Hello,

We are a start-up writing planning software for partial knee replacement, and we need the robot arm that goes with it: a six-axis haptic arm that holds the bone burr together with the surgeon. Away from the planned cut it should move freely in the hand. At the edge of the cut it must push back with no lost motion. We plan 50 a year and want the first ones with surgeons within nine months.

The arm carries 3 kg at the handpiece, wherever the surgeon leaves it, for up to an hour. It holds against 60 N pressed down on the handpiece in any pose. The two joints nearest the base follow the hand at 60°/s, the middle two at 90°/s and the last two at 120°/s. With the burr level it reaches 0.7 m out from the upright base axis. Parked, it stays under 700 mm above the cart's deck. Its foot fits a 280 mm circle at the deck, and it weighs under 50 kg.

Our cart has a 160 mm pilot, eight M10 and two 8 mm dowels on a 200 mm circle. It houses amplifiers and computer, and supplies 48 V and 24 V. The burr motor is chosen: 25 mm body, 21 mm spigot, M20 × 1 nose thread.

The arm works under a sterile drape and is wiped down. Only the burr's own lead may run outside. Whatever holds the burr motor is steam-sterilised. The arm must stay put when power fails, and a worn drive must give warning before it lets go. IEC 60601-1 applies.

Each arm should cost us no more than €60,000 to build. A contract machine shop will make it. They can also print plastic parts up to 380 × 380 × 280 mm. There is neither time nor money for moulds, and two fitters do all the assembly.

Regards

The designer's answer:

**What the hand asks of each joint**

The handpiece sits 240 mm from the wrist axis. There 3 kg asks 3 × 9.81 × 0.24 = 7.1 N·m, and 60 N asks 14.4 N·m. About the forearm's roll axis the lever grows to 294 mm: 8.7 and 17.6 N·m. At the elbow it is up to about 650 mm: 19 and 39 N·m. The arm's own weight comes on top. The base carries no weight, but 60 N sideways at 0.7 m is 42 N·m.

The shoulder is worst. Reaching far backward, the bare arm alone asks an estimated 82 N·m, and 60 N brings that to about 141 N·m.

**A folded arm on a small foot**

An upright chain that meets the reach parks too high: 123 mm to the shoulder, 478 mm to the elbow and 407 mm to the wrist make about 1.0 m. So the lower link leans back at 34° above level, and the forearm runs forward over the foot. The elbow axis is then 522 mm above the deck. It also stands 264 mm behind the shoulder, so upper arm and forearm partly balance each other.

A counterweight for the backward poses would need 82 / (9.81 × 0.1) = 84 kg at a 100 mm lever. The mass limit rules that out. A small steel block fills the shoulder hub, and motor torque carries the arm.

**Ropes instead of gears**

A gearbox with 5 arc minutes of play moves the burr 1.2 mm at 0.8 m, and its friction hides the boundary. Direct drive has neither fault. But the shoulder motor gives 1.66 N·m from 80 × 48 mm, or 241 cm³, so 50 N·m would take about 7,300 cm³. That does not fit the foot.

Tungsten rope on capstans has no backlash and little friction. One stage will not do: a 12.6 mm rope circle at 33:1 needs a 417 mm drum. Two stages keep every drum under 160 mm. Capstans are about 18 to 21 rope diameters across, which is tight, so the ropes' bending life has to be tested.

From base to wrist the ratios are 25.7, 33.1, 24.7, 37.5, 18.5 and 19.6. At 92 % efficiency the rated torques are 24, 50.5, 51, 41, 12.8 and 9.8 N·m. The amplifiers limit the peaks to 71, 150, 75, 70, 26 and 26 N·m. The fastest motor, the elbow's, turns at only 90 × 37.5 / 6 = 563 rpm, so torque sizes the motors and speed does not.

Motor current measures the hand's force. That saves a six-axis force sensor, which the price would feel.

**Holding when power or a rope goes**

Every joint's motor has a power-off brake. The shoulder's holds 4.5 × 33.1 = 149 N·m, but only through the ropes. A second brake therefore grips four steel leaves on the shoulder shaft itself: 700 N × 8 faces × 0.35 × 58 mm = 114 N·m. If the ropes go, that is only 4 % over the loaded arm's 110 N·m, and pads with a friction below 0.34 let it slip. At 0.25 the springs would need 110 / (8 × 0.25 × 0.058) = 950 N, before any margin. The pads' lowest friction, springs to suit it and a coil that lifts them still have to be worked out with the brake's maker, and so has whether they fit its 52 mm body.

Two 5 mm hardened pins tie the caliper to the near cheek and take its 700 × 8 × 0.35 = 1,960 N. Without them, its hold would hang on how well two M6 screws are tightened.

Loaded ropes run two to four side by side, each with its own end stop and seat. At rated torque the shoulder drum's four carry 50.5 / 0.0486 / 4 = 260 N each. If one breaks, the other three carry 347 N. The arm roll's two carry most: 75 / 0.0426 / 2 = 880 N each at peak, and 1,760 N on one alone. The ropes' safety factor under IEC 60601-1, with preload and bending, has to be worked out for both stages. An absolute scale on each output disagrees with the motor encoder when a rope slackens, and that is the warning.

**Turning the pull through a roll joint**

The arm and forearm rolls lie along their links, while their motors lie across them. Bevel gears would bring the play back. Each rope set turns instead over a grooved idler on a needle bearing and twists a quarter turn on its way to the drum. Both ends of the idler's pin are held, in the frame and in a bridge.

**Links as machined plates**

Castings need patterns, and their bearing seats are machined anyway. At 50 a year everything structural is milled or turned from stock. The base, fork and lower link are C45 steel, where stiffness counts most and mass least. The shoulder's bearings stand 108 mm apart between centres in two 10 mm cheeks.

Upper arm and forearm are pairs of 6061 plates, 10 and 8 mm thick, with motors on one half and idlers and board on the other. The elbow motor sits in the upper arm and the wrist motor 132 mm behind its axis, which keeps their weight back. Pulleys and drums are 7075, except the base's steel drum. Capstans are tempered 420 stainless with turned helical grooves, so ropes never rub on each other.

**A skin without moulds**

The skin has 18 different shapes. At even €10,000 a mould, that is €3,600 an arm in the first year, plus months of waiting. Printed and painted PA12 with 3 mm walls needs no tool. It also allows bosses and hollow corners wherever the mechanism wants them.

The upper arm's casing is about 420 mm long. It is parted at the elbow, and the long piece lies turned by 48° in the printer, about 370 × 330 mm. Moving covers meet across gaps of 1 to 3 mm. Rubbing seals would add friction, and the drape keeps fluid off.

**Wires through the joints**

One 61-way connector stands still in the base plate. The harness lies as a loose clock spring in the hollow base spindle, which takes up the 250° of axis 1. Three 6 mm trunks go on to three identical junction boards, passing through the hollow shafts of the joints on their way. Each board serves two axes. The burr's lead plugs into a socket in the foot.

**A tool that returns to its place**

The sterile tool seats on three 10 mm balls in three grooves, and an M68 × 2 nut draws it down. A plain spigot would need clearance, and that is error at the burr. An off-centre pin keeps the nut from its thread unless the tool is the right way round. The tool is stainless steel, welded and bonded, with an aluminium coupling nut, and a hand nut holds the burr motor in it.

**Building and re-tensioning**

Motor, capstan, brake and encoder are built on the bench as one unit; only the shoulder's capstan follows once its motor is in the cheek. In the upper arm and forearm, two units draw out together on a carrier plate. The far cheek is built up first, the arm slides in along the shoulder axis, and the near cheek closes the fork. Ropes are wound once their two links are joined. Lower link and upper arm get their casings before they enter the fork; most other covers go on near the end. Screw-driven slides tighten every stage. The elbow's is reached through a hatch, the shoulder's through a window in its drum's rim.

**Check against the brief**

- 3 kg anywhere for an hour: met on the shoulder, by its brakes. Far backward it needs about 110 N·m against 50.5 rated, so the motor alone would hold it only for a while. The controller closes both brakes as soon as the arm is left still there, and opens them at the release button once the motor has taken the load; their 149 + 114 = 263 N·m hold it for the hour. Axes 3 to 6 stay just under rated by estimate (49, 40, 12.7 and 9.7 N·m); to be tested under the drape, where motors cool worse. If they overheat, their brakes must take the hour too.
- 60 N downward: about 141 of 150 N·m at the shoulder, without the 3 kg; to be tested. With the 3 kg too it is missed: about 170 of 150 N·m there and 79 of 70 at the elbow. Unless the buyer rules out both at once, axis 2 needs a stronger motor and axes 3 to 5 higher current limits, with ropes and brakes to suit. Pushed square to its lever in the worst pose, the arm roll gives way at about 53 N.
- Speeds: to be tested.
- Reach with level burr: met, 0.83 m to its tip.
- Parked height: met, 0.62 m. Foot at the deck: met, 246 mm.
- Mass: 43 kg by estimate; to be weighed.
- Cart face, supply and burr motor: met, with a 160 mm pilot, M10 and dowels on 200 mm, 48 and 24 V, a 21 mm bore and an M20 × 1 nut.
- Wiring: met; only the burr's lead is outside. Its saline line, not in the model yet, would be too; the buyer must say whether it may.
- Wiping and steam: to be tested.
- Free feel and lost motion: to be tested.
- Power failure and drive warning: provided on every axis, but missed in two places; the rest to be tested. With its ropes gone, the shoulder hangs on an output brake that has next to no margin. A broken capstan shaft on axes 3 to 6 has no second path. Its bending and twist, with the ropes' preload, have to be worked out at the hexagon, the bearing seats and the seats of the ropes' stops; they show whether these shafts reach the safety factor that IEC 60601-1 sets for supports, or must be thicker. The base's first stage has a single rope, as a second would lift the motor into the fork liner; the controller counts the rope's travel and calls for a new one well within the life that a test has yet to show.
- IEC 60601-1: to be tested.
- Print size, and no moulds: met. Nine months: to be proven; nothing waits for tooling.
- €60,000: not costed. Printed covers, no force sensor and one board design serve it.

One more point stays open. The wrist drum has only 0.85 mm between its stop groove and the tensioner screw holes. Whether that wall bears a hit on the stop must be worked out, or the drum made thicker.

**What must not let go over a knee**

The model that follows doesn't have the stronger output brake yet, and its capstan shafts are neither proven nor thicker. Both hold up its release, as do the ropes' safety factor and the 60 N with 3 kg; the controller's two tasks can follow, but must be in before the first surgery.

design.py (build123d, millimetres) builds the pieces and their assembly, and ends with product, the parts list, where each made piece names the folder of its shop programs. Its other words: bodies: what moves as one, the first standing still; joins: how the copies of a body hold; joints: a tree, each at 0 in the pose drawn; couples: gears, screws, belts and cables; cables: drawn only; order: each copy with the way it comes from, and how far; show: about six seconds of the product at work; stands: false if it is held, hung or bolted down; mounted: what a wall, door or bench holds; yearly: how many are made in a year; spec: the ratings, loads, sizes and flows of such a product; drives: what moves each axis; tools: tool points with their payload; tolerances: datums, sizes and fits that matter, by piece. Part 1 of 5:

FILE: design.py
"""Six-axis, cable-driven haptic arm for knee surgery, with its burr.

Every link is drawn in its own frame: X along the link, Y across it in the arm's plane, Z along the pitch axes.
Motors and first cable stages lie on a link's -Z side, harness and idlers on its +Z side.
"""
import functools
import math
from bisect import bisect
from itertools import accumulate
from types import SimpleNamespace as Sizes

from build123d import *


# ---- Axes and pose
SHOULDER = (108, 123)  # axis 2: out from axis 1, up from the floor
ROLL_CENTRE = 195  # axis 2 to the centre of the ball-shaped seam of axis 3
ELBOW = (247, 183)  # axis 4 from that centre
FOREARM_SEAM = (84, 20)  # axis 5 at its seam, from axis 4
WRIST = (322, -54)  # axis 6 from that seam
HANDPIECE = (240, -1)  # middle of the handpiece clamp from axis 6
LINK_LEAN, FOREARM_DROP, TOOL_DROP, BURR_ANGLE = 34, 4, 84, 61
# The controller ends each range, and keeps the tool off the arm's own links
RANGES = {"base": (-125, 125), "shoulder": (0, 40), "arm roll": (-135, 135), "elbow": (-20, 80), "forearm roll": (-135, 135), "wrist": (-10, 115)}

FOOT = Location(Plane.XZ)
LOWER = FOOT * Pos(*SHOULDER) * Rot(0, 180, 0) * Rot(0, 0, LINK_LEAN)
UPPER = LOWER * Pos(ROLL_CENTRE, 0)
YOKE = UPPER * Pos(*ELBOW) * Rot(0, 180, 0) * Rot(0, 0, LINK_LEAN - FOREARM_DROP)
FORE = YOKE * Pos(*FOREARM_SEAM)
HAND = FORE * Pos(*WRIST) * Rot(0, 0, FOREARM_DROP - TOOL_DROP)
TOOL = HAND * Rot(0, 90, 0)  # Z along the coupling
BURR = HAND * Pos(*HANDPIECE) * Rot(0, 0, BURR_ANGLE) * Rot(0, 90, 0)  # Z along the handpiece

# ---- Skin. Rows: place along the body, its two edges, half width, fullness. Circles: x, y, radius (negative: hollow)
WALL, GAP = 3, 1
FOOT_ROWS = {1: [(1.5, -123, 123, 123, 2), (20, -123, 127, 123, 2), (50, -123, 144, 121, 2.05), (80, -117, 162, 114, 2.2), (100, -101, 169, 106, 2.4),
                 (122, -65, 171, 96, 2.6), (144, -25, 168, 82, 2.6), (164, 13, 158, 67, 2.6), (178, 47, 144, 52, 2.6), (186, 74, 129, 38, 2.6), (189, 87, 119, 30, 2.6)],
             -1: [(1.5, -123, 123, 123, 2), (20, -123, 127, 123, 2), (50, -123, 144, 121, 2.05), (80, -117, 163, 114, 2.2), (100, -101, 171, 106, 2.55),
                  (122, -65, 174, 96, 2.85), (144, -25, 170, 87, 3), (164, 13, 159, 76, 3.2), (178, 47, 144, 61, 3.2), (186, 74, 129, 42, 3), (189, 87, 119, 30, 3)]}
FOOT_NOTCH, FOOT_NOTCH_SLANT = [(125, 46, 8), (146, -20, 8), (260, -20, 8), (260, 139, 8)], 25  # under the far cheek's nose; it runs back toward the far side
FOOT_BEVEL, FOOT_BEVEL_SLANT = [(-240, -120, 66), (6, -120, 66), (104, 121, 66), (-240, 228, 66)], 35  # the band round the near nose, at the slot
FOOT_GROOVE = 116  # floor of the groove down the foot's front
LINK_H, LINK_W, LINK_EDGE = 58, 36, 4  # half height, half width and edge radius of both links
BALL_R, SOCKET_RIM = 69, 31
SOCKET_LAND = 1  # the socket ends blunt in the link's top and underside
TONGUE_R = 54
UPPER_OUTLINE = [(-80, -45, 12), (50, 82, 150), (152, 202, 270), (294, 43, 67), (350, 128, -30), (*ELBOW, TONGUE_R), (213, 66, -10), (-80, 46, 12)]
COVER_FOOT = {-1: [(2, -1, 56), (42, -6, 60), (152, 202, 268), (294, 43, 65), (126, 174, -120)],
              1: [(2, -1, 56), (42, -6, 60), (242, 3, 52)]}  # far cover
COVER_CREASE = {-1: [(13, -2, 54), (38, -8, 58), (152, 202, 267), (296, 43, 61), (154, 172, -120)],
                1: [(13, -3, 53), (40, -8, 56), (239, 1, 49)]}
COVER_CROWN = [(52, 0), (58, 5), (63, 13), (67, 24), (69.3, 36), (70, 48)]  # height, inset from the crease
NESTED = (0, 0, -48)  # the upper arm's long covers are drawn aslant, as they lie in the printer's chamber
TONGUE_SEAM = [(213, 64), (350, 119)]  # the upper casing parts between its two hollow corners to fit that chamber
HATCH = Sizes(first=80, last=172, tab=8, tab_z=(2, 20), boss=9, screw=20, play=0.3)  # in the tongue's rim, over the elbow drum's anchors
ELBOW_ROWS = [(-62, -20, 20, 26, 2.3), (-57, -31, 31, 37, 2.3), (-48, -44, 43, 48, 2.4), (-30, -57, 56, 56, 2.5), (0, -63, 66, 60, 2.6), (30, -55, 72, 59, 2.4),
              (60, -38, 71, 54, 2.2), (83, -29, 69, 49, 2)]
FOREARM_ROWS = [(1, -49, 49, 49, 2), (55, -50, 49, 50, 2.3), (110, -51, 49, 52, 2.5), (170, -53, 48, 53, 2.6), (220, -57, 41, 55, 2.9), (245, -64, 34, 57, 3.1),
                (272, -79, 26, 58, 3.3), (296, -95, 17, 58, 3.4), (322, -104, 3, 58, 3.5), (339, -101, -7, 58, 3.5), (352, -94, -15, 55, 3.4), (360, -86, -22, 50, 3.2),
                (366, -76, -32, 41, 3), (369, -68, -40, 30, 3)]
WRIST_GAPE = 66  # the fork is open up to this direction
WRIST_W, WRIST_R, WRIST_CROWN = 32, 46, 2  # half width, radius and crown of the wrist's tongue
WRIST_FLAT, WRIST_END, WRIST_NECK, WRIST_MOUTH = 60, 94, 45, 43

# Cover screws: x, y, height of the face that the boss stands on, height of the head's seat, thread, length
FOOT_SCREWS = {1: [(6, 134, 51, 74, 4, 30), (92, 29, 48, 76, 4, 35), (-87, 29, 48, 76, 4, 35)],
               -1: [(37, 140, 70, 74, 4, 10), (92, 29, 48, 71, 4, 30), (-87, 29, 48, 76, 4, 35)]}  # far side
COVER_SCREWS = {-1: [(-12, -17, 56, 61, 4, 10), (222, 45, 36, 60.5, 4, 35), (249, -38, 36, 50.5, 4, 25)],
                1: [(-12, -17, 56, 61, 4, 10), (112, 35, 36, 54.5, 4, 30), (273, 12, 36, 47.5, 4, 20)]}  # far side
ELBOW_SCREWS = [(70, 28, 43, 45.5, 4, 8), (-39, -25, 40, 43, 3, 6)]
FOREARM_SCREWS = {1: [(38, 3, 41, 43.5, 4, 8), (286, 7, 25, 38, 4, 20), (248, -54, 25, 37, 4, 20)],
                  -1: [(47, -23, 25, 38, 4, 20), (286, 7, 25, 38, 4, 20), (248, -54, 25, 37, 4, 20)]}  # far side
WRIST_SCREW = (32, -15, 18, 37, 3, 25)
FITTING = Sizes(x=35, half=16, width=20, foot=61, shoulder=84, top=92)
BUTTON = Sizes(x=181, z=18, bezel=24, body=16, nut=19, seat=55.5)
SOCKET = Sizes(up=23, z=15, bezel=17, body=12, nut=14)

# ---- Standard parts
PITCH = {2.5: 0.45, 3: 0.5, 4: 0.7, 5: 0.8, 6: 1, 10: 1.5}
CLEAR = {2.5: 2.9, 3: 3.4, 4: 4.5, 5: 5.5, 6: 6.6}  # ISO 273
CAP = {2.5: (4.5, 2), 3: (5.5, 2.5), 4: (7, 3), 5: (8.5, 4), 6: (10, 5)}  # ISO 4762: head, key
SUNK = {3: (6.72, 2), 4: (8.96, 2.5)}  # ISO 10642: head, key
DOMED = {3: (5.7, 2), 4: (7.6, 2.5), 5: (9.5, 3), 6: (10.5, 4)}  # ISO 7380: head, key
WASHER = {4: (4.3, 12, 1), 5: (5.3, 15, 1.2)}  # DIN 9021
COUNTERBORE = {2.5: 5, 3: 6, 4: 7.5, 5: 9.5, 6: 11}
LEAD_IN, TIGHT, SLIP, WIDE_SLIP = 0.5, 0.01, 0.05, 0.1  # chamfer; on the diameter of a bearing's seats (k5, N7); off the diameter of a pilot, and of a wide, paired or hardened one
BOND = 0.03  # on the diameter of a seat that takes retaining compound
NIP = 0.6  # a matched pair stands so far proud of its seats: the screws close its rings even when it is 0.5 under size
SEATED_NIP = 0.03  # the same for the outer rings of axes 3 and 5, whose clamp rings carry a link and seat on their housings; a housing is faced down to suit a pair that is under size


def bearing(bore, outside, width, sold_as, grams=None):
    land = int(0.3 * (outside - bore))
    return Sizes(d=bore, D=outside, w=width, seat=(bore + min(TIGHT, bore / 1000)) / 2, housing=outside - TIGHT, bonded=outside + BOND,
                 shoulder=(bore + land) / 2, lip=outside - land, sold_as=sold_as, grams=grams)


BEARINGS = {
    "Base": bearing(120, 136, 8, "thin-section angular contact ball bearing K12008AR0, 120 x 136 x 8, matched back to back", 130),
    "Shoulder": bearing(50, 65, 7, "shielded ball bearing 61810-2Z, 50 x 65 x 7", 52),
    "Arm": bearing(75, 95, 10, "angular contact ball bearing 71815, 75 x 95 x 10, matched back to back", 140),
    "Elbow": bearing(35, 47, 7, "shielded ball bearing 61807-2Z, 35 x 47 x 7", 30),
    "Forearm": bearing(50, 65, 7, "angular contact ball bearing 71810, 50 x 65 x 7, matched back to back", 52),
    "Wrist": bearing(25, 37, 7, "BEARING 6805"), "Large": bearing(12, 28, 8, "BEARING 6001"),
    "Small": bearing(10, 19, 5, "BEARING 6800"), "Deck": bearing(8, 16, 5, "BEARING 688"),
    "Large neck": bearing(15, 28, 7, "BEARING 6902"), "Small neck": bearing(12, 24, 6, "BEARING 6901"),
    "Large tip": bearing(6, 19, 6, "BEARING 626"), "Small tip": bearing(5, 13, 4, "BEARING 695")}
B1, B2, B3, B4, B5, B6 = list(BEARINGS.values())[:6]
BONDED = [BEARINGS[name] for name in ("Base", "Arm", "Forearm", "Wrist", "Deck", "Large tip", "Small tip")]  # their outer rings slide into their seats; a pair is clamped by a ring as well

# ---- Drives: motor capstan -> cable -> pulley, and that pulley's shaft -> cable -> drum
# stub, flat: the motor's shaft and the flat at its end; clock: its first bolt from its leads; cage, foot, gate: the bracket of the capstan's tip bearing, its foot, and half its opening
HEAVY = Sizes(name="Large", plate=10, shaft=8, stub=18, flat=6, pilot=26, bolt=4, bolt_r=24, clock=45, hexagon=10, end=5, cage=26, foot=4, gate=18.5, cage_screw=20, front="608")
LIGHT = Sizes(name="Small", plate=8, shaft=6, stub=15, flat=5, pilot=22, bolt=3, bolt_r=19, clock=0, hexagon=8, end=4, cage=20, foot=3, gate=13.5, cage_screw=16, front="626")
MOTORS = {"Base": Sizes(d=76, long=32, kit=HEAVY, rated=1, peak=3, amps=6, grams=820, brake=54, holds=2.1),
          "Shoulder": Sizes(d=80, long=48, kit=HEAVY, rated=1.66, peak=5.3, amps=8, grams=1360, brake=80, holds=4.5),
          "Arm": Sizes(d=85, long=58, kit=HEAVY, rated=2.27, peak=7.2, amps=8, grams=1860, brake=78, holds=4.3),
          "Elbow": Sizes(d=68, long=48, kit=HEAVY, rated=1.2, peak=3.8, amps=8, grams=990, brake=54, holds=2.1),
          "Forearm": Sizes(d=68, long=30, kit=LIGHT, rated=0.75, peak=2.4, amps=4, grams=620, brake=50, holds=1.8),
          "Wrist": Sizes(d=60, long=28, kit=LIGHT, rated=0.54, peak=1.7, amps=4, grams=450, brake=40, holds=1.1)}
CAPSTANS = {"Base": 15.5, "Short": 12, "Long": 12, "Elbow": 12, "Forearm": 9.5, "Wrist": 9.5}  # across the grooves' floors
# A capstan has a helical groove for each rope of a set; one set winds into the grooves that the other leaves. Between its keyholes it holds the turns from stop to stop,
# a dead turn of each set, and the bare part of a turn between the sets. GROOVE: depth and floor in rope diameters, with flanks at 45 degrees; END_WALL: beyond the keyholes
DEAD_TURNS, BARE_TURN, ROPE_GAP, END_WALL, GROOVE = 1, 0.75, 0.05, 0.8, Sizes(deep=0.25, floor=0.4)
ROPE = Sizes(tail=140, grams=8.3)  # its length off the capstan; a metre of 1 mm rope
FLANGES = Sizes(wide=0.6, high=0.8)  # of the pulleys; between them lies the ropes' whole walk
SKIRT = Sizes(thick=5, gap=0.8)  # where that needs it, a pulley's rim reaches into a groove of its plate
# Each rope has a swaged stop of its own at both ends, and each stop its own seat: on axes 2 to 6 the ropes that are left hold arm and payload when one fails
KEYHOLES = {"motor": Sizes(seat=1.8, deep=2.5, slit=1.3, wide=1.1, pitch=2.6), "drum": Sizes(seat=2.7, deep=3.5, slit=2.4, wide=1.3, pitch=3.2)}
EFFICIENCY = 0.92
TAIL_SHAFT, SHAFT_FLAT, BRAKE_LONG, BRAKE_HUB, ENCODER_D, ENCODER_LONG, ENCODER_BOLT_R = 6, 0.5, 14, 11, 30, 7, 11
CAPSTAN_ROOT, TIP_SHOULDER, CHIP_ROOM, HUB = -2.3, 0.4, 1.5, 1.5
RIM, SCALE_WIDE, OVERRUN = 2.5, 3, 2  # least wall round a wheel's pockets; degrees from the end of a range to its metal stop
LEAD_TURN = 22  # from a brake's lead to its motor's
HEAD = Sizes(deep=8, long=20, high=6, bolt=7)  # read head
STOPS = {"Large": Sizes(pin=8, pad=5, deep=5.5), "Small": Sizes(pin=6, pad=4, deep=4),  # a bonded pin, the pads at its groove's ends, and that groove
         "Wrist": Sizes(pin=6, pad=4, deep=3.3, seat=8.2)}  # the tensioners' screws pass behind this groove, so its pin sits deeper in the fork
PIN_D, SMALL_PIN_D, STOP_SEAT = 4, 3, 7.5  # dowels; how deep the small stop pins sit
PIN_SLIP = PIN_D + BOND  # the hole that slides over a dowel, or in which it is bonded
DOWEL_SLOT = Sizes(travel=1, deep=7)  # in the idler half of a frame, along the line between its two dowels
# Tensioners. Across, from the ropes: edge outward, offset inward to the screw, back beyond that; seat, sunk, pitch, rows: the stops' seats; deep: the pocket; bend, groove: the way in from the rim
SLIDES = {"Tensioner": Sizes(long=8, high=5, m=3, edge=3.9, offset=5.4, back=2.3, slit=1.2, seat=2.7, sunk=2.5, pitch=3.5, rows=1, deep=5.2, bend=8, groove=2.5),
          "Large tensioner": Sizes(long=10, high=8.6, m=5, edge=4.3, offset=6.8, back=3.3, slit=1.6, seat=3.1, sunk=3, pitch=3.9, rows=2, deep=9.4, bend=10, groove=3.5)}
SLIDE_POCKET, SLIDE_SCREW, SLIDE_TIP, SLIDE_SET = 18, 25, 2, 4  # pocket, screw, its seat, the travel used when new
PULLEY_CHORDS = {"Tensioner": 16.5, "Large tensioner": 21}  # the ropes' line from a pulley's axis
FIXED_SINK = 2.5  # the elbow drum's fixed slide lies so much deeper than its other one
RIM_WINDOW = 6  # the shoulder drum's pocket runs so much further, out through its rim
SLIDE_PLAY = 0.3  # of that screw in its wheel
SPOT_FACE = Sizes(over=0.8, deep=0.2)  # where its hole starts in the rim: on the screw's diameter, and at the shallow side

# ---- Axis 1
BASE = Sizes(d=224, thick=9, pilot=160, pilot_deep=2.5, bolt_r=100, floor=8.5)  # cart face: pilot 160, 8 x M10 on PCD 200, 2 dowels 8
BASE_SEAT = 12  # underside of the bearing pair
BASE_DRUM_BOLT_R, SPINDLE_BOLTS = 72.5, [polar(54, a) for a in range(40, 360, 45)]
TURRET = Sizes(d=220, under=31, top=41, lug=25.5, window=[(*polar(38, 125), 8), (0, 0, 45), (*polar(38, 325), 8)], relief=(10, 34, 64, 86))  # relief: under the shoulder pulley
CONNECTOR = Sizes(d=38.3, seat=5.5, room=66, shell=38.1, mouth=34, back=29, flange=44.5, pitch=34.9)  # flange, barrel and insert 24-61 of MIL-DTL-26482; it stands still in the base plate
BASE_ANCHOR = Sizes(angle=14, inside=78.6, outside=93.7, half=36, foot=3, high=15.5, post=12, gate=9.5, run=13, lanes=(18.3, 14.5), sink=7, bolts=[(81.5, -27), (84.5, 0), (81.5, 27)])
BASE_LEAD_HOLE = polar(84, 340)
DECK_LEGS, DECK_HUMP = [(-88, 27), (-69, -75), (-20, -92)], Sizes(high=6, waist=(-67, 3.5, -7), ends=[(-88, 27, 7), (-88, -56, 7), (-78, -63, 7), (-60, -10, 7)])  # the hump bridges the pulley

# ---- Axis 2
CHEEK = {1: 41, -1: 60}  # inner faces of the fork
CHEEK_THICK, CHEEK_EYE, CHEEK_FOOT, CHEEK_FOOT_HIGH = 10, 38, 15, 12
SKIRT_MOUTH = Sizes(wide=30, high=4)  # where the pulley's groove opens through the far cheek's lower edge
CHEEK_BOLTS, CHEEK_DOWELS = (40, 56, 73), (15, 64.5)  # no bolt stands under the capstan shaft
LINER_SCREWS, APRON_TOP = [(52, 145), (20, 122)], 58
LOWER_FRAME = Sizes(r=54, half=32, end=120, back=-34, bolt_r=32.5, way=25, pilot=34, rebate=(41, 22))
LOWER_SCREWS = [polar(46, a) for a in (-50, 0, 50)]
WEIGHT_BOLTS = (-16, 16)
SHOULDER_FLANGE, SHOULDER_BORE = 74, 32
SHOULDER_DOWEL = Sizes(d=5, long=32, seat=6, r=32, angle=60)  # two carry the torque of drum and output brake: they are tight in drum, flange and frame, which are reamed together
SECTOR = Sizes(r=68, z=54, thick=1, leaves=4, pitch=2.5, play=0.15, hub=56, first=190, last=252, bolt_r=20.5, pin=5, seat=53.25, room=10, keeper=1.5)  # seat, room: the shaft's end, and from there to the keeper
SECTOR_ZONES = Sizes(shaft=0.03, leaf=0.05)  # position of the pins' holes: together less than a pin's play in a leaf
CALIPER = Sizes(angle=200, r=68, d=52, high=34, bolts=[(73, -17.5), (73, 17.5)], m=6, sink=6.5, pins=[(74, -8), (74, 8)], pin=5)  # 700 N x 8 faces x 0.35 x 58 mm = 114 N m
GROMMET = Sizes(holes=[(28, 64), (40, 64)], wide=14)  # grips both trunks in the near cheek

# ---- Axes 3 and 5, along their own axes from the seam
# lanes: where the rope sets lie on the drum, each fed by its own idler; pitch: of the ring grooves in drum and idlers, wide enough for a set to twist a quarter turn between them
ROLL3 = Sizes(b=B3, seat=-14, back=-25.5, ears=-18, ring=5, flange=(-32, -26.5), flange_d=98, neck=60, bore=26, hollow=55, bolt_r=21.5, drum_bolt_r=32.5, front=27.5, lanes=(22.6, 18.4), pitch=1.8,
              posts=(27.5, 46.5), dowel=(19.5, 48), boss=16.5, idler=17, idler_y=(30, -35), needle=(8, 12, 10), pin=30, spacer=5, spacer_d=14,
              bridge=Sizes(thick=6, eye=7, foot=8, bolts=[(41, -1), (66, -12), (66, 12)], m=6, screw=25, sink=6))
ROLL5 = Sizes(b=B5, seat=8, back=4.5, ring=5, flange=(-24, 3.5), flange_d=88, bore=18, hollow=28, drum_bolt_r=19.5, front=40.5, lanes=(37.8, 34.7), pitch=1.4,
              posts=(21, 32.5), dowel=(14.5, 34.5), boss=14.5, idler=10.5, idler_y=(22, -23), needle=(5, 9, 9), pin=20, spacer=1, spacer_d=10,
              bridge=Sizes(thick=3, eye=4.3, foot=5.5, bolts=[(56, -5.5), (56, 5.5)], m=4, screw=16, sink=4.2))
ROLLS = {"arm roll": ROLL3, "forearm roll": ROLL5}

# ---- Upper arm, elbow, forearm and wrist frames
UPPER_IN, UPPER_WEB, PRONG_END, ELBOW_EYE = 22.5, 43, 40, 41
UPPER_POSTS = [(61, -42), (94, 34), (200, -40), (196, 36), (281, -2), (305, 92), (232, 90)]
UPPER_DOWELS = [(212, -40), (318, 36)]
TONGUE_SCREWS = [(ELBOW[0] + k * 17, ELBOW[1] + k * 28) for k in (1, -1)]
ELBOW_HUB = Sizes(flange=56, z=-2.5, thick=6, bolt_r=23.5, bore=20, end_bolt_r=13.5, window=-45, gape=(4, 20))
ELBOW_DOWEL = Sizes(seat=6, angle=90)  # two carry the drum's torque: they are tight in drum and flange, which are reamed together
YOKE_IN, YOKE_THICK, YOKE_EYE, YOKE_HALF, YOKE_END = 37, 6, 24, 16, 80
YOKE_WAY = 9  # for the harness
YOKE_BOLTS, YOKE_DOWELS = [(66, 10), (75, 20)], [(64, 32), (76, 8)]  # the dowels carry the forearm's moment: they are tight in plate and spindle, which are reamed together
FORE_IN, FORE_WEB = 17, 38
FORE_POSTS = [(61, -32), (158, -32), (158, 31), (226, -38), (250, 12)]
FORE_DOWELS = [(84, 31), (264, -26)]
FORK = Sizes(inside=33, outside=41.5, eye=27, root=[(261, -44, 8), (266, -26, 8)])
WRIST_FRAME = Sizes(r=18, half=28.5, flange=26, seat=25.5, bolt_r=7.5, dowel_r=8.5, head=2.5)  # seat: where both trunnions end; head: the far one's

# ---- Tool, along the coupling from axis 6
MOUNT = Sizes(d=78, shoulder=124, thread=68, pitch=2, relief=64.8, face=139, pilot=24, bolt_r=19, ball_r=25, ball_seat=7, slot=(106, 116), slot_long=40, slot_floor=25, slot_angle=146, bore=18, hollow=22)
NUT = Sizes(d=73, top=130, bottom=148, lug_r=45, lug_wide=12, lug_step=5, angle=65, bar_hole=3.2)
COLLAR = Sizes(d=60, flange=64.4, top=140, seat=144.5, end=167, bore=40, bolt_r=25)
FLANGE = Sizes(d=62, end=177, hollow=34, floor=5)
STEM = Sizes(y=10, half=7.5, thick=14, foot_pins=(6, 14), end_pins=(-1, 4.5))  # dowels place its ends for welding
BALL_D, BALL_ANGLES = 10, (30, 150, 270)  # three balls in three grooves
KEY_PIN = Sizes(d=5, long=24, proud=14, r=25)  # unless it finds its hole, the nut can't reach its thread
SLEEVE = Sizes(d=31, bore=21, back=-10, step=8.5, front=11, flat=13.5, key=4, key_long=3)  # step and key: the handpiece goes in from the back only, and can't turn
PIECE = Sizes(d=25, back=-109, cap=-86, barrel=-18, thread=20, nut=27, lobe_r=20, cone=43, tube=54, tube_d=6, tip=140)  # along the handpiece
CASING_BARS = [(29, 46), (183, 200)]  # across the near casing's window
BOARD = Sizes(long=80, wide=36, thick=1.6, holes=[(x, y) for x in (-21, 36) for y in (-14, 14)], sockets=(-9.7, 1.2, 11.4, 23.4), button=32,
              pegs=[(x, k * y) for x, y in ((-35.42, 8.35), (-9.7, 13.42)) for k in (-1, 1)])

WORLD = Location()
AXIS2, AXIS3, AXIS4, AXIS5, AXIS6 = FOOT * Pos(*SHOULDER), UPPER * Rot(0, 90, 0), UPPER * Pos(*ELBOW), FORE * Rot(0, 90, 0), FORE * Pos(*WRIST)
# face: the motor's; leads: their direction from the pulley's; fine, coarse: the ropes of the two stages; ropes: how many pull side by side in each; wide, skirt: the pulley's rim, and how much of it
# stands on the plate's side of its web; barrel: the second capstan, hand: its grooves', neck: the face of the bearing beside it, necks: how many stand there side by side; track: the middle of that barrel and of the drum's track;
# slide, anchors, chord: the drum's tensioners, where its two sets leave the rim, and their line from its axis; head: the read head's direction;
# stop: the pin's radius and direction; turns: what the groove turns past it; limit: the joint's torque at its amplifier's current limit
DRIVES = {
    "base": Sizes(frame=WORLD, on="turret", size="Base", face=66, motor=(-34, -48), leads=-135, capstan="Base", fine=0.8, coarse=0.9, ropes=(1, 2), lay=polar(90, BASE_ANCHOR.angle + 180), pulley=53, wide=19.5, skirt=7.5,
                  barrel=19, hand=1, neck=TURRET.under, track=19.6, drum=154, head=322, speed=60, stop=(88, 170), pad="Large", turns=(-125, 125), limit=71),
    "shoulder": Sizes(frame=FOOT, on="turret", size="Shoulder", face=-CHEEK[-1], motor=(-32, 82), leads=-45, capstan="Short", fine=0.6, coarse=1.1, ropes=(4, 4), lay=(22, 87), pulley=90, wide=17.5, skirt=5.5,
                      barrel=20, hand=1, neck=-CHEEK[-1], track=-48, drum=96, thick=18, slide="Large tensioner", anchors=(127, 345), chord=41.2, head=201, speed=60, stop=(42, 250), pad="Large",
                      turns=(-40, 0), limit=150),
    "arm roll": Sizes(frame=UPPER, on="upper arm", size="Arm", face=-UPPER_IN, motor=(152, -5), leads=-135, capstan="Long", fine=0.6, coarse=1.2, ropes=(2, 2), lay=(92, -3), pulley=84, wide=29, skirt=5.5,
                      barrel=22, hand=1, neck=31.5, necks=2, track=42.6, drum=84, slide="Large tensioner", anchors=(0, 0), chord=24.8, head=90, speed=90, stop=(46, 0), pad="Small", turns=RANGES["arm roll"], limit=75),
    "elbow": Sizes(frame=UPPER, on="upper arm", size="Elbow", face=-UPPER_IN, motor=(231, 2), leads=-135, capstan="Elbow", fine=0.6, coarse=1.0, ropes=(2, 4), lay=(289, 36), pulley=92, wide=18.5, skirt=0,
                   barrel=18, hand=-1, neck=-UPPER_IN, track=-10.7, drum=96, thick=19, slide="Large tensioner", anchors=(184, 184), chord=39.5, head=286, speed=90, stop=(39.5, 250), pad="Large",
                   turns=(-80, 20), limit=70),
    "forearm roll": Sizes(frame=FORE, on="forearm", size="Forearm", face=-FORE_IN, motor=(123, 0), leads=-90, capstan="Forearm", fine=0.5, coarse=0.9, ropes=(2, 2), lay=(75, 0), pulley=54, wide=19.6, skirt=5.5,
                          barrel=17, hand=1, neck=22, necks=1, track=30.5, drum=60, slide="Tensioner", anchors=(0, 0), chord=19.5, head=90, speed=120, stop=(38.5, 90), pad="Small", turns=RANGES["forearm roll"], limit=26),
    "wrist": Sizes(frame=FORE, on="forearm", size="Wrist", face=-FORE_IN, motor=(190, 0), leads=-90, capstan="Wrist", fine=0.5, coarse=0.9, ropes=(2, 2), lay=(232, -13), pulley=54, wide=13, skirt=0,
                   barrel=16, hand=1, neck=38.5, necks=1, track=46, drum=60, thick=8.5, slide="Tensioner", anchors=(283.5, 283.5), chord=22, head=156, speed=120, stop=(23, 156), pad="Wrist", turns=RANGES["wrist"], limit=26)}
WRIST_SCALE = Sizes(inside=55.6, bed=3.5)  # it sits on a skirt under the drum's track, which runs in a groove of the fork
BOARDS = {"turret": Pos(66, 0, TURRET.top), "upper arm": Pos(224, 2, UPPER_IN + HEAVY.plate), "forearm": Pos(175, 0, FORE_IN + LIGHT.plate)}
STANDS = {"turret": 4, "upper arm": 18, "forearm": 12}  # the boards' spacers
EARTHS = {"turret": Pos(28, 30, TURRET.top) * Rot(0, 0, 150), "upper arm": Pos(72, 33, UPPER_IN + HEAVY.plate) * Rot(0, 0, -20),  # X along the lug
          "forearm": Pos(97, 20, FORE_IN + LIGHT.plate) * Rot(0, 0, 180)}
CARRIERS = {"Upper": ("arm roll", "elbow"), "Forearm": ("forearm roll", "wrist")}
CARRIER_BOLTS = {"Upper": [(130, 38), (123, -44), (267, -14), (264, 24), (197, 26), (199, -28)], "Forearm": [(99, 30), (99, -30), (208, -29), (221, 14), (158, 21), (158, -21)]}  # its four corners first
TRUNK_D, CLIP = 6, Sizes(reach=30, foot=5.6, high=9.3, wide=6, stand=8)  # the forearm's clip stands on a spacer, over an encoder
CLIPS = {"turret": [Pos(10, 0, TURRET.top)], "upper arm": [Pos(55, -20, UPPER_IN) * Rot(0, 180, 0), Pos(245, 128, UPPER_IN) * Rot(0, 180, 90)],  # X along the trunk
         "forearm": [Pos(123, 0, FORE_IN + LIGHT.plate + CLIP.stand) * Rot(0, 0, 180)]}


# ---- Drawing helpers
def polar(r, angle, about=(0, 0)):
    return about[0] + r * math.cos(math.radians(angle)), about[1] + r * math.sin(math.radians(angle))


def ring_of(r, count, first=0, about=(0, 0)):
    return [polar(r, first + k * 360 / count, about) for k in range(count)]


def tangents(circles):
    """The straight runs of a string led anticlockwise round circles (x, y, r); it passes those with a negative radius on the inside."""
    runs = []
    for (x, y, r), (u, v, q) in zip(circles, [*circles[1:], circles[0]]):
        side = math.degrees(math.atan2(v - y, u - x) - math.acos((r - q) / math.hypot(u - x, v - y)))
        runs.append((polar(r, side, (x, y)), polar(q, side, (u, v)), side))
    return runs


def string(circles):
    runs, edges = tangents(circles), []
    for (x, y, r), (_, arrive, before), (leave, end, after) in zip(circles, [runs[-1], *runs], runs):
        if r:
            turn = (after - before) % 360 if r > 0 else -((before - after) % 360)
            edges.append(Edge.make_three_point_arc(arrive, polar(r, before + turn / 2, (x, y)), leave))
        edges.append(Edge.make_line(leave, end))
    return Wire(edges)


def outline(circles, inset=0):
    """A sketch of lines and arcs round circles; a radius of 0 is a sharp corner."""
    return Face(string([(x, y, r - inset) for x, y, r in circles]))


def polygon(points):
    return Face(Wire.make_polygon(points))


def disc(d, at=(0, 0)):
    return Pos(*at) * Face(Wire.make_circle(d / 2))


def oblong(x0, x1, y0, y1, r=0):
    return outline([(x0 + r, y0 + r, r), (x1 - r, y0 + r, r), (x1 - r, y1 - r, r), (x0 + r, y1 - r, r)])


def slot(a, b, width):
    return outline([(*a, width / 2), (*b, width / 2)])


def arc_slot(r, first, last, width):
    middle, half = (first + last) / 2, width / 2
    points = [polar(r + half, first), polar(r + half, middle), polar(r + half, last), polar(half, last + 90, polar(r, last)),
              polar(r - half, last), polar(r - half, middle), polar(r - half, first), polar(half, first - 90, polar(r, first)), polar(r + half, first)]
    return Face(Wire([Edge.make_three_point_arc(*points[k:k + 3]) for k in range(0, 8, 2)]))


def fan(r, first, last, about=(0, 0)):
    """What a tongue of radius r sweeps while its link turns from one direction to the other."""
    return outline([(*about, r), (*polar(300, first, about), r), (*polar(300, last, about), r)])


def pad(sketch, z0, z1, plane=Plane.XY, mode=Mode.ADD):
    extrude(plane.offset(min(z0, z1)) * sketch, amount=abs(z1 - z0), dir=plane.z_dir, mode=mode)


def pocket(sketch, z0, z1, plane=Plane.XY):
    pad(sketch, z0, z1, plane, Mode.SUBTRACT)


def turned(profile, mode=Mode.ADD):
    """Revolves corners (radius, z) about Z; a third number chamfers that corner."""
    points = []
    for before, corner, after in zip([profile[-1], *profile], profile, [*profile[1:], profile[0]]):
        here = Vector(*corner[:2])
        points += [here + (Vector(*other[:2]) - here).normalized() * corner[2] for other in (before, after)] if len(corner) > 2 else [here]
    revolve(Plane.XZ * polygon(points), Axis.Z, mode=mode)


def even(rows, count):
    """Rows at even steps, on curves that pass through the given ones and never overshoot them."""
    steps = [math.hypot(b[0] - a[0], max(abs(v - u) for u, v in zip(a[1:4], b[1:4]))) for a, b in zip(rows, rows[1:])]
    rates = [[(v - u) / h for u, v in zip(a, b)] for a, b, h in zip(rows, rows[1:], steps)]
    slopes = [rates[0], *([2 * p * q / (p + q) if p * q > 0 else 0 for p, q in zip(a, b)] for a, b in zip(rates, rates[1:])), rates[-1]]
    out = []
    for i in range(count):
        s, k = i * sum(steps) / (count - 1), 0
        while k < len(steps) - 1 and s > steps[k]:
            s, k = s - steps[k], k + 1
        t, h = s / steps[k], steps[k]
        out.append([(1 + 2 * t) * (1 - t) ** 2 * a + t * (1 - t) ** 2 * h * p + t * t * (3 - 2 * t) * b + t * t * (t - 1) * h * q
                    for a, b, p, q in zip(rows[k], rows[k + 1], slopes[k], slopes[k + 1])])
    return out


def arch(x, y0, y1, high, fullness, foot):
    """Half a section across X: from y0 to y1 at z = foot, rising to z = high. Fullness 2 is an ellipse."""
    turns = [k * math.pi / 400 for k in range(401)]
    fine = [Vector(x, (y0 + y1) / 2 + (y1 - y0) / 2 * math.copysign(abs(math.cos(t)) ** (2 / fullness), math.cos(t)),
                   foot + (high - foot) * round(math.sin(t), 12) ** (2 / fullness)) for t in turns]
    run = [0, *accumulate((b - a).length for a, b in zip(fine, fine[1:]))]
    spots = [(bisect(run, s := run[-1] * k / 12) - 1, s) for k in range(1, 12)]
    points = [fine[0], *(fine[i] + (fine[i + 1] - fine[i]) * ((s - run[i]) / (run[i + 1] - run[i])) for i, s in spots), fine[-1]]
    ways = [Vector(0, 0, way * run[-1] / 12) for way in (1, -1)]
    return Face(Wire([Edge.make_spline(points, ways, parameters=list(range(13)), scale=False), Edge.make_line(points[-1], points[0])]))


def sections(rows, wall=0, count=24):
    """The sections of a half body; with wall, those of the room inside it, which runs 1 past the parting and the open ends."""
    rows = even(rows, count)
    if wall:
        near = [(rows[max(k - 1, 0)], rows[min(k + 1, count - 1)]) for k in range(count)]
        rows = [[r[0], *(r[i] + way * wall * math.hypot(1, (b[i] - a[i]) / (b[0] - a[0])) for i, way in ((1, 1), (2, -1), (3, -1))), r[4]] for r, (a, b) in zip(rows, near)]
        rows[0][0] -= 1
        rows[-1][0] += 1
        rows = [r for r in rows if r[2] - r[1] > 4]
    return [arch(*r, -1 if wall else 0) for r in rows]


UP, DOWN, FLIP = (0, 0, 1), (0, 0, -1), Rot(180, 0, 0)
FROM_TOP = (Align.CENTER, Align.CENTER, Align.MAX)


def at(points, z):
    return [(x, y, z) for x, y in points]


def mouths(spots, way):
    """Places on a face, with Z pointing out of it."""
    return [Location(Plane(spot, z_dir=way)) for spot in spots]


def holes(spots, way, *steps):
    with Locations(*mouths(spots, way)):
        for d, depth in steps:
            Cylinder(d / 2, depth, align=FROM_TOP, mode=Mode.SUBTRACT)


def tapped(spots, way, m, depth):
    holes(spots, way, (m, depth), (m - PITCH[m], depth + 2 * PITCH[m]))


def counterbored(spots, way, m, depth, sink):
    holes(spots, way, (CLEAR[m], depth), (COUNTERBORE[m], sink))


def bevelled(spots, way, d, mouth):
    with Locations(*mouths(spots, way)):
        Cone(d / 2, mouth / 2, (mouth - d) / 2, align=FROM_TOP, mode=Mode.SUBTRACT)


def countersunk(spots, way, m, depth):
    holes(spots, way, (CLEAR[m], depth))
    bevelled(spots, way, CLEAR[m], SUNK[m][0])


def bearing_seat(spot, way, b, through, count=1):
    d = b.bonded if b in BONDED else b.housing
    holes([spot], way, (d, count * b.w - SEATED_NIP * (count > 1)), (b.lip, through))
    bevelled([spot], way, d, d + 2 * LEAD_IN)


def hexagon(across_flats):
    return polygon(ring_of(across_flats / math.sqrt(3), 6))


def tube(bore, d, z0, z1, edge=0, mode=Mode.ADD):
    edge = (edge,) if edge else ()
    turned([(bore / 2, z0), (d / 2, z0, *edge), (d / 2, z1, *edge), (bore / 2, z1)], mode)


# ---- Places that several pieces share
def kit_of(drive):
    return MOTORS[drive.size].kit


def toward(drive):
    """From a motor to its pulley."""
    return math.degrees(math.atan2(drive.lay[1] - drive.motor[1], drive.lay[0] - drive.motor[0]))


def motor_place(drive, turn=0):
    return Pos(*drive.motor, drive.face) * Rot(0, 0, toward(drive) + turn)


def motor_bolts(drive):
    """Three of a motor's four: the ropes pass over the other."""
    return ring_of(kit_of(drive).bolt_r, 4, toward(drive), drive.motor)[1:]


def tip_bearing(drive):
    return BEARINGS[kit_of(drive).name + " tip"]


def head_place(drive):
    return Rot(0, 0, drive.head) * Pos(drive.drum / 2 + 1.5 + HEAD.deep / 2, 0)


def head_bolts(drive, about=(0, 0)):
    return [tuple((Pos(*about) * head_place(drive) * Pos(0, y)).position)[:2] for y in (-HEAD.bolt, HEAD.bolt)]


def stop_arc(drive):
    return drive.stop[1] - drive.turns[1] - OVERRUN, drive.stop[1] - drive.turns[0] + OVERRUN


def stop_pads(drive):
    """A pad lies sunk in each end of the groove, with metal behind it; the pin squeezes it by a fifth at most, and then meets the metal on both sides of it."""
    r, size, (first, last) = drive.stop[0], STOPS[drive.pad], stop_arc(drive)
    beyond = math.degrees((size.pin / 2 + 0.35 * size.pad) / r)
    return [polar(r, first - beyond), polar(r, last + beyond)]


def stop_outline(joint):
    drive, size = DRIVES[joint], STOPS[DRIVES[joint].pad]
    return arc_slot(drive.stop[0], *stop_arc(drive), size.pin + 0.3) + [disc(size.pad + WIDE_SLIP, spot) for spot in stop_pads(drive)]


def stop_groove(joint, face, way):
    pocket(stop_outline(joint), face, face - way[2] * STOPS[DRIVES[joint].pad].deep)


def stop_hole(joint, face, way, depth, about=(0, 0)):
    holes([(*stop_pin(joint, about), face)], way, (STOPS[DRIVES[joint].pad].pin + SLIP, depth))


def stop_pin(joint, about=(0, 0)):
    return polar(*DRIVES[joint].stop, about)


def stage_ratios(drive):
    return (drive.pulley + drive.fine) / (CAPSTANS[drive.capstan] + drive.fine), (drive.drum + drive.coarse) / (drive.barrel + drive.coarse)


def pulley_faces(joint):
    """The edges of a pulley's rim, from the motor's face."""
    top = DRIVES[joint].skirt - kit_of(DRIVES[joint]).plate - HUB
    return top, top - DRIVES[joint].wide


def winding(joint, stage):
    """A stage's capstan: its ends from the motor's face, about the middle of the other wheel's track, and how far the ropes walk along both from stop to stop."""
    drive, (least, most), (first, second) = DRIVES[joint], RANGES[joint], stage_ratios(DRIVES[joint])
    ratio, d, rope, starts, middle, hand = ((first * second, CAPSTANS[drive.capstan], drive.fine, drive.ropes[0], sum(pulley_faces(joint)) / 2, 1) if stage == "motor" else
                                            (second, drive.barrel, drive.coarse, drive.ropes[1], drive.track - drive.face, drive.hand))
    pitch, keyhole = rope + ROPE_GAP, KEYHOLES[stage]
    walk = ratio * (most - least + 2 * OVERRUN) / 360 * starts * pitch
    grooves = round((walk + keyhole.seat + 2 * END_WALL) / pitch + (2 * DEAD_TURNS + BARE_TURN) * starts)
    return Sizes(d=d, crest=d + 2 * GROOVE.deep * rope, rope=rope, starts=starts, hand=hand, pitch=pitch, lead=starts * pitch, walk=walk, band=walk + (1 + BARE_TURN) * starts * pitch,
                 grooves=grooves, keyhole=keyhole, ends=(middle - grooves * pitch / 2, middle + grooves * pitch / 2))


def tip_faces(joint):
    """The bearing on a motor capstan's free end, from the motor's face. The forearm's two lie alike."""
    top = winding("forearm roll" if joint == "wrist" else joint, "motor").ends[0] - TIP_SHOULDER
    return top, top - tip_bearing(DRIVES[joint]).w


def wheel_anchor(name, d, chord, entry, way, face, axis, window=False, fixed=False):
    """A rope set that runs anticlockwise (way 1) or clockwise leaves the rim at entry, round a lobe, and runs along a chord to its slide; face, axis: the heights of the pocket's mouth and of the screw.
    window: the pocket is open through the rim too; fixed: the slide has no screw. place: X along the ropes from where they enter the pocket, Y outward; mouth: the X of the screw's spot face."""
    s, r = SLIDES[name], d / 2
    lobe_y = chord - rope_spread(s) - s.bend
    lobe_x = -math.sqrt((r - s.bend + 0.05) ** 2 - lobe_y ** 2)
    start = -SLIDE_POCKET / 2 if window else min(math.sqrt((r - RIM) ** 2 - (chord + s.edge) ** 2) - SLIDE_POCKET, math.sqrt(r ** 2 - (chord - s.offset + s.m / 2) ** 2) - SLIDE_SCREW + SLIDE_TIP - 0.5)
    lobe = math.degrees(math.atan2(lobe_y, lobe_x))
    place = Rot(0, 0, entry) * (FLIP if way > 0 else Pos()) * Rot(0, 0, -lobe) * Pos(start, chord)
    return Sizes(name=name, place=place, axis=Pos(0, 0, axis) * place, face=face, floor=axis - math.copysign(s.high / 2, face - axis), opens=-way * math.copysign(1, face - axis), run=start - lobe_x,
                 sweep=lobe - 90, mouth=math.sqrt(r ** 2 - (chord - s.offset + (s.m + SPOT_FACE.over) / 2) ** 2) - SPOT_FACE.deep - start, window=window, fixed=fixed)


def rope_spread(slide):
    return slide.pitch / 2 + 0.5


def pulley_anchors(joint):
    """One slide tightens the whole stage; its screw is bare when its set is wound off. It lies in the pulley's open face; the base's looks up, beside the motor deck."""
    drive, out = DRIVES[joint], 1 if joint == "base" else -1
    name, face = "Large tensioner" if drive.ropes[0] > 2 else "Tensioner", pulley_faces(joint)[out < 0]
    return [wheel_anchor(name, drive.pulley, PULLEY_CHORDS[name], 90 if joint == "base" else 180, out, face, face - out * (SLIDES[name].deep - SLIDES[name].high / 2))]


def pulley_keyholes(joint):
    """The other set hooks into the rim from outside, at its far edge: direction, height, and the way that the rope leaves."""
    k, out = KEYHOLES["motor"], 1 if joint == "base" else -1
    return [(0, pulley_faces(joint)[out > 0] + out * (FLANGES.wide + (n + 0.5) * k.pitch), out) for n in range(DRIVES[joint].ropes[0])]


def drum_anchors(joint):
    """The clockwise set's, then the other's. Every screw's mouth lies in bare rim: on the rolls in its own set's lane, on the shoulder between the two sets, on the elbow over the fixed set."""
    drive, b = DRIVES[joint], BASE_ANCHOR
    if joint == "base":
        s = SLIDES["Tensioner"]
        return [Sizes(name="Tensioner", axis=Location(Plane((b.outside - s.deep + s.high / 2, side * b.run, z), (0, side, 0), (-1, 0, 0))), opens=-1, mouth=b.half - b.run, window=False, fixed=False)
                for side, z in zip((-1, 1), b.lanes)]
    face = ROLLS[joint].front if joint in ROLLS else drive.thick
    axis = face - SLIDES[drive.slide].deep + SLIDES[drive.slide].high / 2
    heights = ROLLS[joint].lanes[::-1] if joint in ROLLS else (axis, axis - FIXED_SINK * (joint == "elbow"))
    return [wheel_anchor(drive.slide, drive.drum, drive.chord, entry, way, face, z, joint == "shoulder", (joint, way) == ("elbow", 1))
            for entry, way, z in zip(drive.anchors, (-1, 1), heights) if (joint, way) != ("shoulder", 1)]


def shoulder_keyholes():
    """The set that carries the arm's weight hooks straight into the drum's rim."""
    drive = DRIVES["shoulder"]
    return [(0, (drive.thick + SCALE_WIDE) / 2 + (k - (drive.ropes[1] - 1) / 2) * KEYHOLES["drum"].pitch, -1) for k in range(drive.ropes[1])]


def slide_pocket(a):
    s, side = SLIDES[a.name], 0.8 if a.fixed else WIDE_SLIP  # a fixed slide bears on the end wall, between the round corners
    return oblong(0, SLIDE_POCKET, -s.offset - s.back - side, s.edge + side + RIM_WINDOW * a.window, 1.6)


def anchor_outline(a):
    s = SLIDES[a.name]
    half, lobe, window = rope_spread(s), (-a.run, -rope_spread(s) - s.bend), RIM_WINDOW * a.window
    inner, outer = ((*polar(1, 180 + a.sweep, polar(r, 90 + a.sweep, lobe)), 0) for r in (s.bend, s.bend + s.groove + window))
    return a.place * (outline([inner, (*lobe, -s.bend), (3, -half, 0), (3, half + 0.5 + window, 0), (*lobe, s.bend + s.groove + window), outer]) + slide_pocket(a))


def screw_way(a, over=SLIDE_PLAY, floor=-SLIDE_TIP):
    if not a.fixed:
        pocket(disc(SLIDES[a.name].m + over, (-SLIDES[a.name].offset, 0)), floor, a.mouth + 10, Plane(a.axis * Location(Plane.YZ)))


def anchor_pockets(anchors):
    for a in anchors:
        pocket(anchor_outline(a), a.floor, a.face)
        screw_way(a, SPOT_FACE.over, a.mouth)
        screw_way(a)


def roll_dowels(roll):
    """Two dowels pass from the housing through the clamp ring, one into each half of the frame."""
    return [(k * roll.dowel[0], k * roll.dowel[1]) for k in (1, -1)]


def drum_dowel(roll):
    return [(-roll.drum_bolt_r, 0)]


def shoulder_dowels(turn=0):
    return ring_of(SHOULDER_DOWEL.r, 2, SHOULDER_DOWEL.angle + turn)


def lower_frame_dowels():
    return [(-x, y) for x, y in shoulder_dowels()]


def elbow_dowels(turn=0):
    return ring_of(ELBOW_HUB.bolt_r, 2, ELBOW_DOWEL.angle + turn)


def trunnion_bolts(turn=0):
    return ring_of(WRIST_FRAME.bolt_r, 3, turn)


def trunnion_dowels(turn=0):
    return [polar(WRIST_FRAME.dowel_r, turn + a) for a in (60, 300)]


def harness_bolts(body):
    """The screws of a link's clips and of its earth lug."""
    return [tuple(place.position)[:2] for place in (*(clip * Pos(0, CLIP.reach) for clip in CLIPS[body]), EARTHS[body])]


def roll_posts(roll):
    return [(i * roll.posts[0], k * roll.posts[1]) for i in (-1, 1) for k in (-1, 1)]


def roll_idlers(roll):
    return [(lane + roll.idler, y) for lane, y in zip(roll.lanes, roll.idler_y)]


def idler_heights(joint):
    """Of the frame's face, the idlers' middle, and the bridge's underside and top."""
    roll, plate = ROLLS[joint], kit_of(DRIVES[joint]).plate - DRIVES[joint].face
    under = plate + roll.spacer + roll.needle[2] + WIDE_SLIP
    return Sizes(plate=plate, middle=(plate + roll.spacer + under) / 2, under=under, top=under + roll.bridge.thick)


def ring_groove(joint):
    """The width of the round grooves in a roll's drum and idlers."""
    return DRIVES[joint].coarse + WIDE_SLIP


def ring_grooves(joint, floor, heights):
    with Locations(*((0, 0, z) for z in heights)):
        Torus((floor + ring_groove(joint)) / 2, ring_groove(joint) / 2, mode=Mode.SUBTRACT)


def roll_face(roll):
    """The front of a roll joint's bearing pair."""
    return roll.seat + 2 * roll.b.w


def board_bolts(body):
    return [tuple((BOARDS[body] * Pos(*hole)).position) for hole in BOARD.holes]


def cheek_line(side):
    """How far a cheek's bolts stand from the arm's plane: both feet point to the near side."""
    return (CHEEK[1] + CHEEK_THICK if side > 0 else -CHEEK[-1]) + 8.5


def caliper_spots(spots):
    """The caliper's screws or pins, as they lie in the near cheek."""
    return [tuple((Pos(*SHOULDER) * Rot(0, 0, CALIPER.angle) * Pos(*p)).position)[:2] for p in spots]


def carrier(link):
    """A plate on which a link's two drive units draw out through its frame: a plug for each motor, and a flange in a rebate."""
    drives, bolts = [DRIVES[joint] for joint in CARRIERS[link]], CARRIER_BOLTS[link]
    kit, face, bores = kit_of(drives[0]), drives[0].face, [MOTORS[drive.size].d + 1 for drive in drives]
    (first, second), (a, b, c, d) = ((*drive.motor, bore / 2 + 0.5) for drive, bore in zip(drives, bores)), ((*bolt, kit.bolt + 1.5) for bolt in bolts[:4])
    return Sizes(kit=kit, inner=face, step=face - kit.plate / 2, outer=face - kit.plate, drives=drives, bores=bores, bolts=bolts,
                 corners=[a, first, b, first, second, c, d, second] if link == "Upper" else [a, first, b, first, c, second, d, second, first])


def carrier_seat(link):
    c = carrier(link)
    pocket(outline(c.corners, -0.5), c.step, c.outer)
    for drive, bore in zip(c.drives, c.bores):
        holes([(*drive.motor, c.step)], DOWN, (bore, c.kit.plate / 2))
    rope_way(c.drives[0])
    holes(at(c.bolts, c.step), DOWN, (c.kit.bolt, c.kit.plate / 2))


def neck_seat(drive, face, through):
    """The bearing under an overhung barrel lies sunk, so that the barrel's middle is level with its ropes."""
    b = BEARINGS[kit_of(drive).name + " neck"]
    holes([(*drive.lay, face)], UP, (b.D + 2, face - drive.neck))
    holes([(*drive.lay, drive.neck)], UP, (b.housing, drive.necks * b.w), (b.lip, through))


def dowel_slot(dowels):
    (x, y), (u, v) = dowels
    return slot(*ring_of(DOWEL_SLOT.travel / 2, 2, math.degrees(math.atan2(v - y, u - x)), (x, y)), PIN_SLIP)


def frame_dowels(dowels, side):
    """Both are pressed into the motor half. The one next to the joint's bearings places the idler half; the other lies in a slot there, and only keeps it from turning."""
    holes(at(dowels[side > 0:], 0), (0, 0, -side), (PIN_D, DOWEL_SLOT.deep))
    if side > 0:
        pocket(dowel_slot(dowels), 0, DOWEL_SLOT.deep)

def root_dowel(roll, side):
    return roll_face(roll) + roll.ring, -side * roll.dowel[1], side * roll.dowel[0]


def roll_root(roll, side, inner, edge, m):
    """Where a frame half meets its roll joint: two tapped holes, and a lug for its dowel."""
    root, (z, y) = roll_face(roll) + roll.ring, roll.dowel
    pad(oblong(root, root + 11, *sorted((-side * (y - 3.5), -side * edge))), side * (z - 3.5), inner)
    holes([root_dowel(roll, side)], (-1, 0, 0), (SMALL_PIN_D, 6.5))
    tapped([(root, k * roll.posts[1], side * roll.posts[0]) for k in (1, -1)], (-1, 0, 0), m, 13.5)


def motor_seat(drive):
    kit = kit_of(drive)
    holes([(*drive.motor, drive.face)], UP, (kit.pilot, kit.plate))
    bevelled([(*drive.motor, drive.face)], UP, kit.pilot, kit.pilot + 2 * LEAD_IN)
    holes(at(motor_bolts(drive), drive.face), UP, (CLEAR[kit.bolt], kit.plate))


def rope_way_outline(drive):
    """The groove in which a pulley's skirt runs, and the way of its ropes from the capstan."""
    r = drive.pulley / 2
    return outline([(*drive.motor, CAPSTANS[drive.capstan] / 2 + 2.5), (*drive.lay, r + FLANGES.high + SKIRT.gap)]) - disc(2 * (r - SKIRT.thick - SKIRT.gap), drive.lay)


def rope_way_faces(drive):
    outer = drive.face - kit_of(drive).plate
    return outer, outer + drive.skirt - HUB + GAP


def rope_way(drive):
    pocket(rope_way_outline(drive), *rope_way_faces(drive))


# ---- The skin: each link's outer body on the +Z side or, with a wall, the room inside it
@functools.cache
def foot_body(side, wall=0):
    with BuildPart() as part:
        loft([Rot(0, 0, 90) * s for s in sections([(z, -x1, -x0, w, n) for z, x0, x1, w, n in FOOT_ROWS[side]], wall, 20)])
        if side < 0:
            depth, back = polar(1, FOOT_NOTCH_SLANT)
            extrude(Pos(0, 0, LINK_W + GAP) * outline(FOOT_NOTCH, -wall), 110, (-back, 0, depth), both=True, mode=Mode.SUBTRACT)
        else:
            depth, back = polar(1, FOOT_BEVEL_SLANT)
            loft([Pos(0, 0, z) * outline(FOOT_BEVEL, ((z - LINK_W - GAP) * back + wall) / depth) for z in (-5, 124 - wall)], ruled=True, mode=Mode.INTERSECT)
    return part.part


def foot_slot(wall=0):
    """The way of the lower link between the foot's cheeks, and the groove below it."""
    return fan(LINK_H + 1.5 * GAP + wall, 35, 180 - LINK_LEAN + OVERRUN, SHOULDER) + oblong(FOOT_GROOVE - wall, 220, -5, 150)


@functools.cache
def lower_body(wall=0):
    end = ROLL_CENTRE - SOCKET_RIM - wall
    with BuildPart() as part:
        pad(outline([(0, 0, LINK_H - wall), (end, wall - LINK_H, 0), (end, LINK_H - wall, 0)]), -bool(wall), LINK_W - wall)
        fillet(part.edges().group_by(Axis.Z)[-1].sort_by(Axis.X)[:-1], LINK_EDGE - wall)
        with Locations((ROLL_CENTRE, 0)):
            Sphere(BALL_R + 1.5 * GAP + wall, rotation=(0, 90, 0), mode=Mode.SUBTRACT)
    return part.part


@functools.cache
def upper_body(wall=0):
    r = BALL_R - wall
    with BuildPart() as part:
        pad(outline(UPPER_OUTLINE, wall), -bool(wall), LINK_W - wall)
        if not wall:
            fillet(part.edges().group_by(Axis.Z)[-1], LINK_EDGE - 1.5)
        with BuildSketch(Plane.XZ.rotated((180, 0, 0))):
            with BuildLine():
                ball = CenterArc((0, 0), r, 110, 70)
                Polyline(ball @ 1, (-120, 0), (-120, 120), polar(80, 20, tuple(ball @ 0)), ball @ 0)
            make_face()
        revolve(axis=Axis.X, mode=Mode.SUBTRACT)
    return part.part


@functools.cache
def cover_body(side, wall=0):
    crown = [Pos(0, 0, z - wall * min(0.4 + 0.25 * k, 1)) * outline(COVER_CREASE[side], inset + wall * max(1 - 0.28 * k, 0)) for k, (z, inset) in enumerate(COVER_CROWN)]
    with BuildPart() as part:
        loft([Pos(0, 0, LINK_W - bool(wall)) * outline(COVER_FOOT[side], wall), crown[0]], ruled=True)
        loft(crown)
    return part.part


@functools.cache
def elbow_body(wall=0):
    short_link = 225  # its direction from the elbow, as drawn
    with BuildPart() as part:
        loft(sections(ELBOW_ROWS, wall, 16))
        pocket(fan(TONGUE_R + GAP + wall, short_link - RANGES["elbow"][1] - 4, short_link - RANGES["elbow"][0] + 4), -5, LINK_W + GAP - wall / 2)
    return part.part


def wrist_slot(wall=0):
    return fan(WRIST_R + WRIST_CROWN + GAP + wall, FOREARM_DROP - TOOL_DROP + RANGES["wrist"][0] - 4, WRIST_GAPE, WRIST)


@functools.cache
def forearm_body(wall=0):
    with BuildPart() as part:
        loft(sections(FOREARM_ROWS, wall, 36))
        pocket(wrist_slot(wall), -5, WRIST_W + GAP - wall / 2)
    return part.part


@functools.cache
def wrist_body(wall=0):
    """The wrist parts front from back: this is its +Y side."""
    w, neck, foot = WRIST_W - wall, WRIST_NECK - wall, -bool(wall)

    def crowned(x, edge, middle, foot):
        arc = Edge.make_three_point_arc((x, edge, -w), (x, middle, 0), (x, edge, w))
        return Face(Wire([arc, *Wire.make_polygon([arc @ 1, (x, foot, w), (x, foot, -w), arc @ 0], close=False).edges()]))

    head = crowned(0, WRIST_R - wall, WRIST_R + WRIST_CROWN - wall, 0)
    with BuildPart() as part:
        revolve(polygon([(WRIST_FLAT + wall, 0), (WRIST_FLAT + wall, neck), (WRIST_END - foot, WRIST_MOUTH - wall), (WRIST_END - foot, 0)]), Axis.X)
        split(bisect_by=Plane.XZ, keep=Keep.BOTTOM)
        for side in (1, -1):
            pocket(polygon([(WRIST_FLAT + wall, side * w), (WRIST_FLAT + wall + 12, side * (w + 18)), (WRIST_FLAT - 5, side * (w + 18))]), -60, 60, Plane.XZ)
        loft([head, crowned(WRIST_FLAT + wall, math.sqrt(neck ** 2 - w ** 2), neck, 0)], ruled=True)
        revolve(head, Axis.Z, 90)
    return part.part


# ---- Bought parts
def make_cap_screw(m, length):
    head, key = CAP[m]
    with BuildPart() as part:
        turned([(0, -length), (m / 2, -length, 0.1 * m), (m / 2, 0), (head / 2, 0), (head / 2, m, 0.1 * m), (0, m)])
        pocket(hexagon(key), 0.45 * m, m)
    return part.part


def make_sunk_screw(m, length):
    head, key = SUNK[m]
    with BuildPart() as part:
        turned([(0, -length), (m / 2, -length, 0.1 * m), (m / 2, (m - head) / 2), (head / 2, 0), (0, 0)])
        pocket(hexagon(key), -0.44 * m, 0)
    return part.part


def make_button_screw(m, length):
    head, key = DOMED[m]
    with BuildPart() as part:
        turned([(0, -length), (m / 2, -length, 0.1 * m), (m / 2, 0), (head / 2, 0), (head / 2, 0.08 * m), (0.45 * head, 0.22 * m), (0.22 * head, 0.55 * m), (0, 0.55 * m)])
        pocket(hexagon(key), 0.2 * m, m)
    return part.part


def make_set_screw(m, length):
    with BuildPart() as part:
        turned([(0, -length), (m / 2, -length, 0.12 * m), (m / 2, 0), (0, 0)])
        pocket(hexagon(m / 2), -2, 0)
    return part.part


def make_washer(m):
    bore, d, thick = WASHER[m]
    with BuildPart() as part:
        tube(bore, d, 0, thick)
    return part.part


def make_dowel(d, length):
    with BuildPart() as part:
        tube(0, d + 0.012, 0, length, 0.1 * d)  # m6
    return part.part


def make_ball():
    with BuildPart() as part:
        Sphere(BALL_D / 2)
    return part.part


def make_inner_ring(name):
    b = BEARINGS[name]
    with BuildPart() as part:
        turned([(b.d / 2, 0, 0.3), (b.d / 2 + 0.16 * (b.D - b.d), 0), (b.d / 2 + 0.16 * (b.D - b.d), b.w), (b.d / 2, b.w, 0.3)])
    return part.part
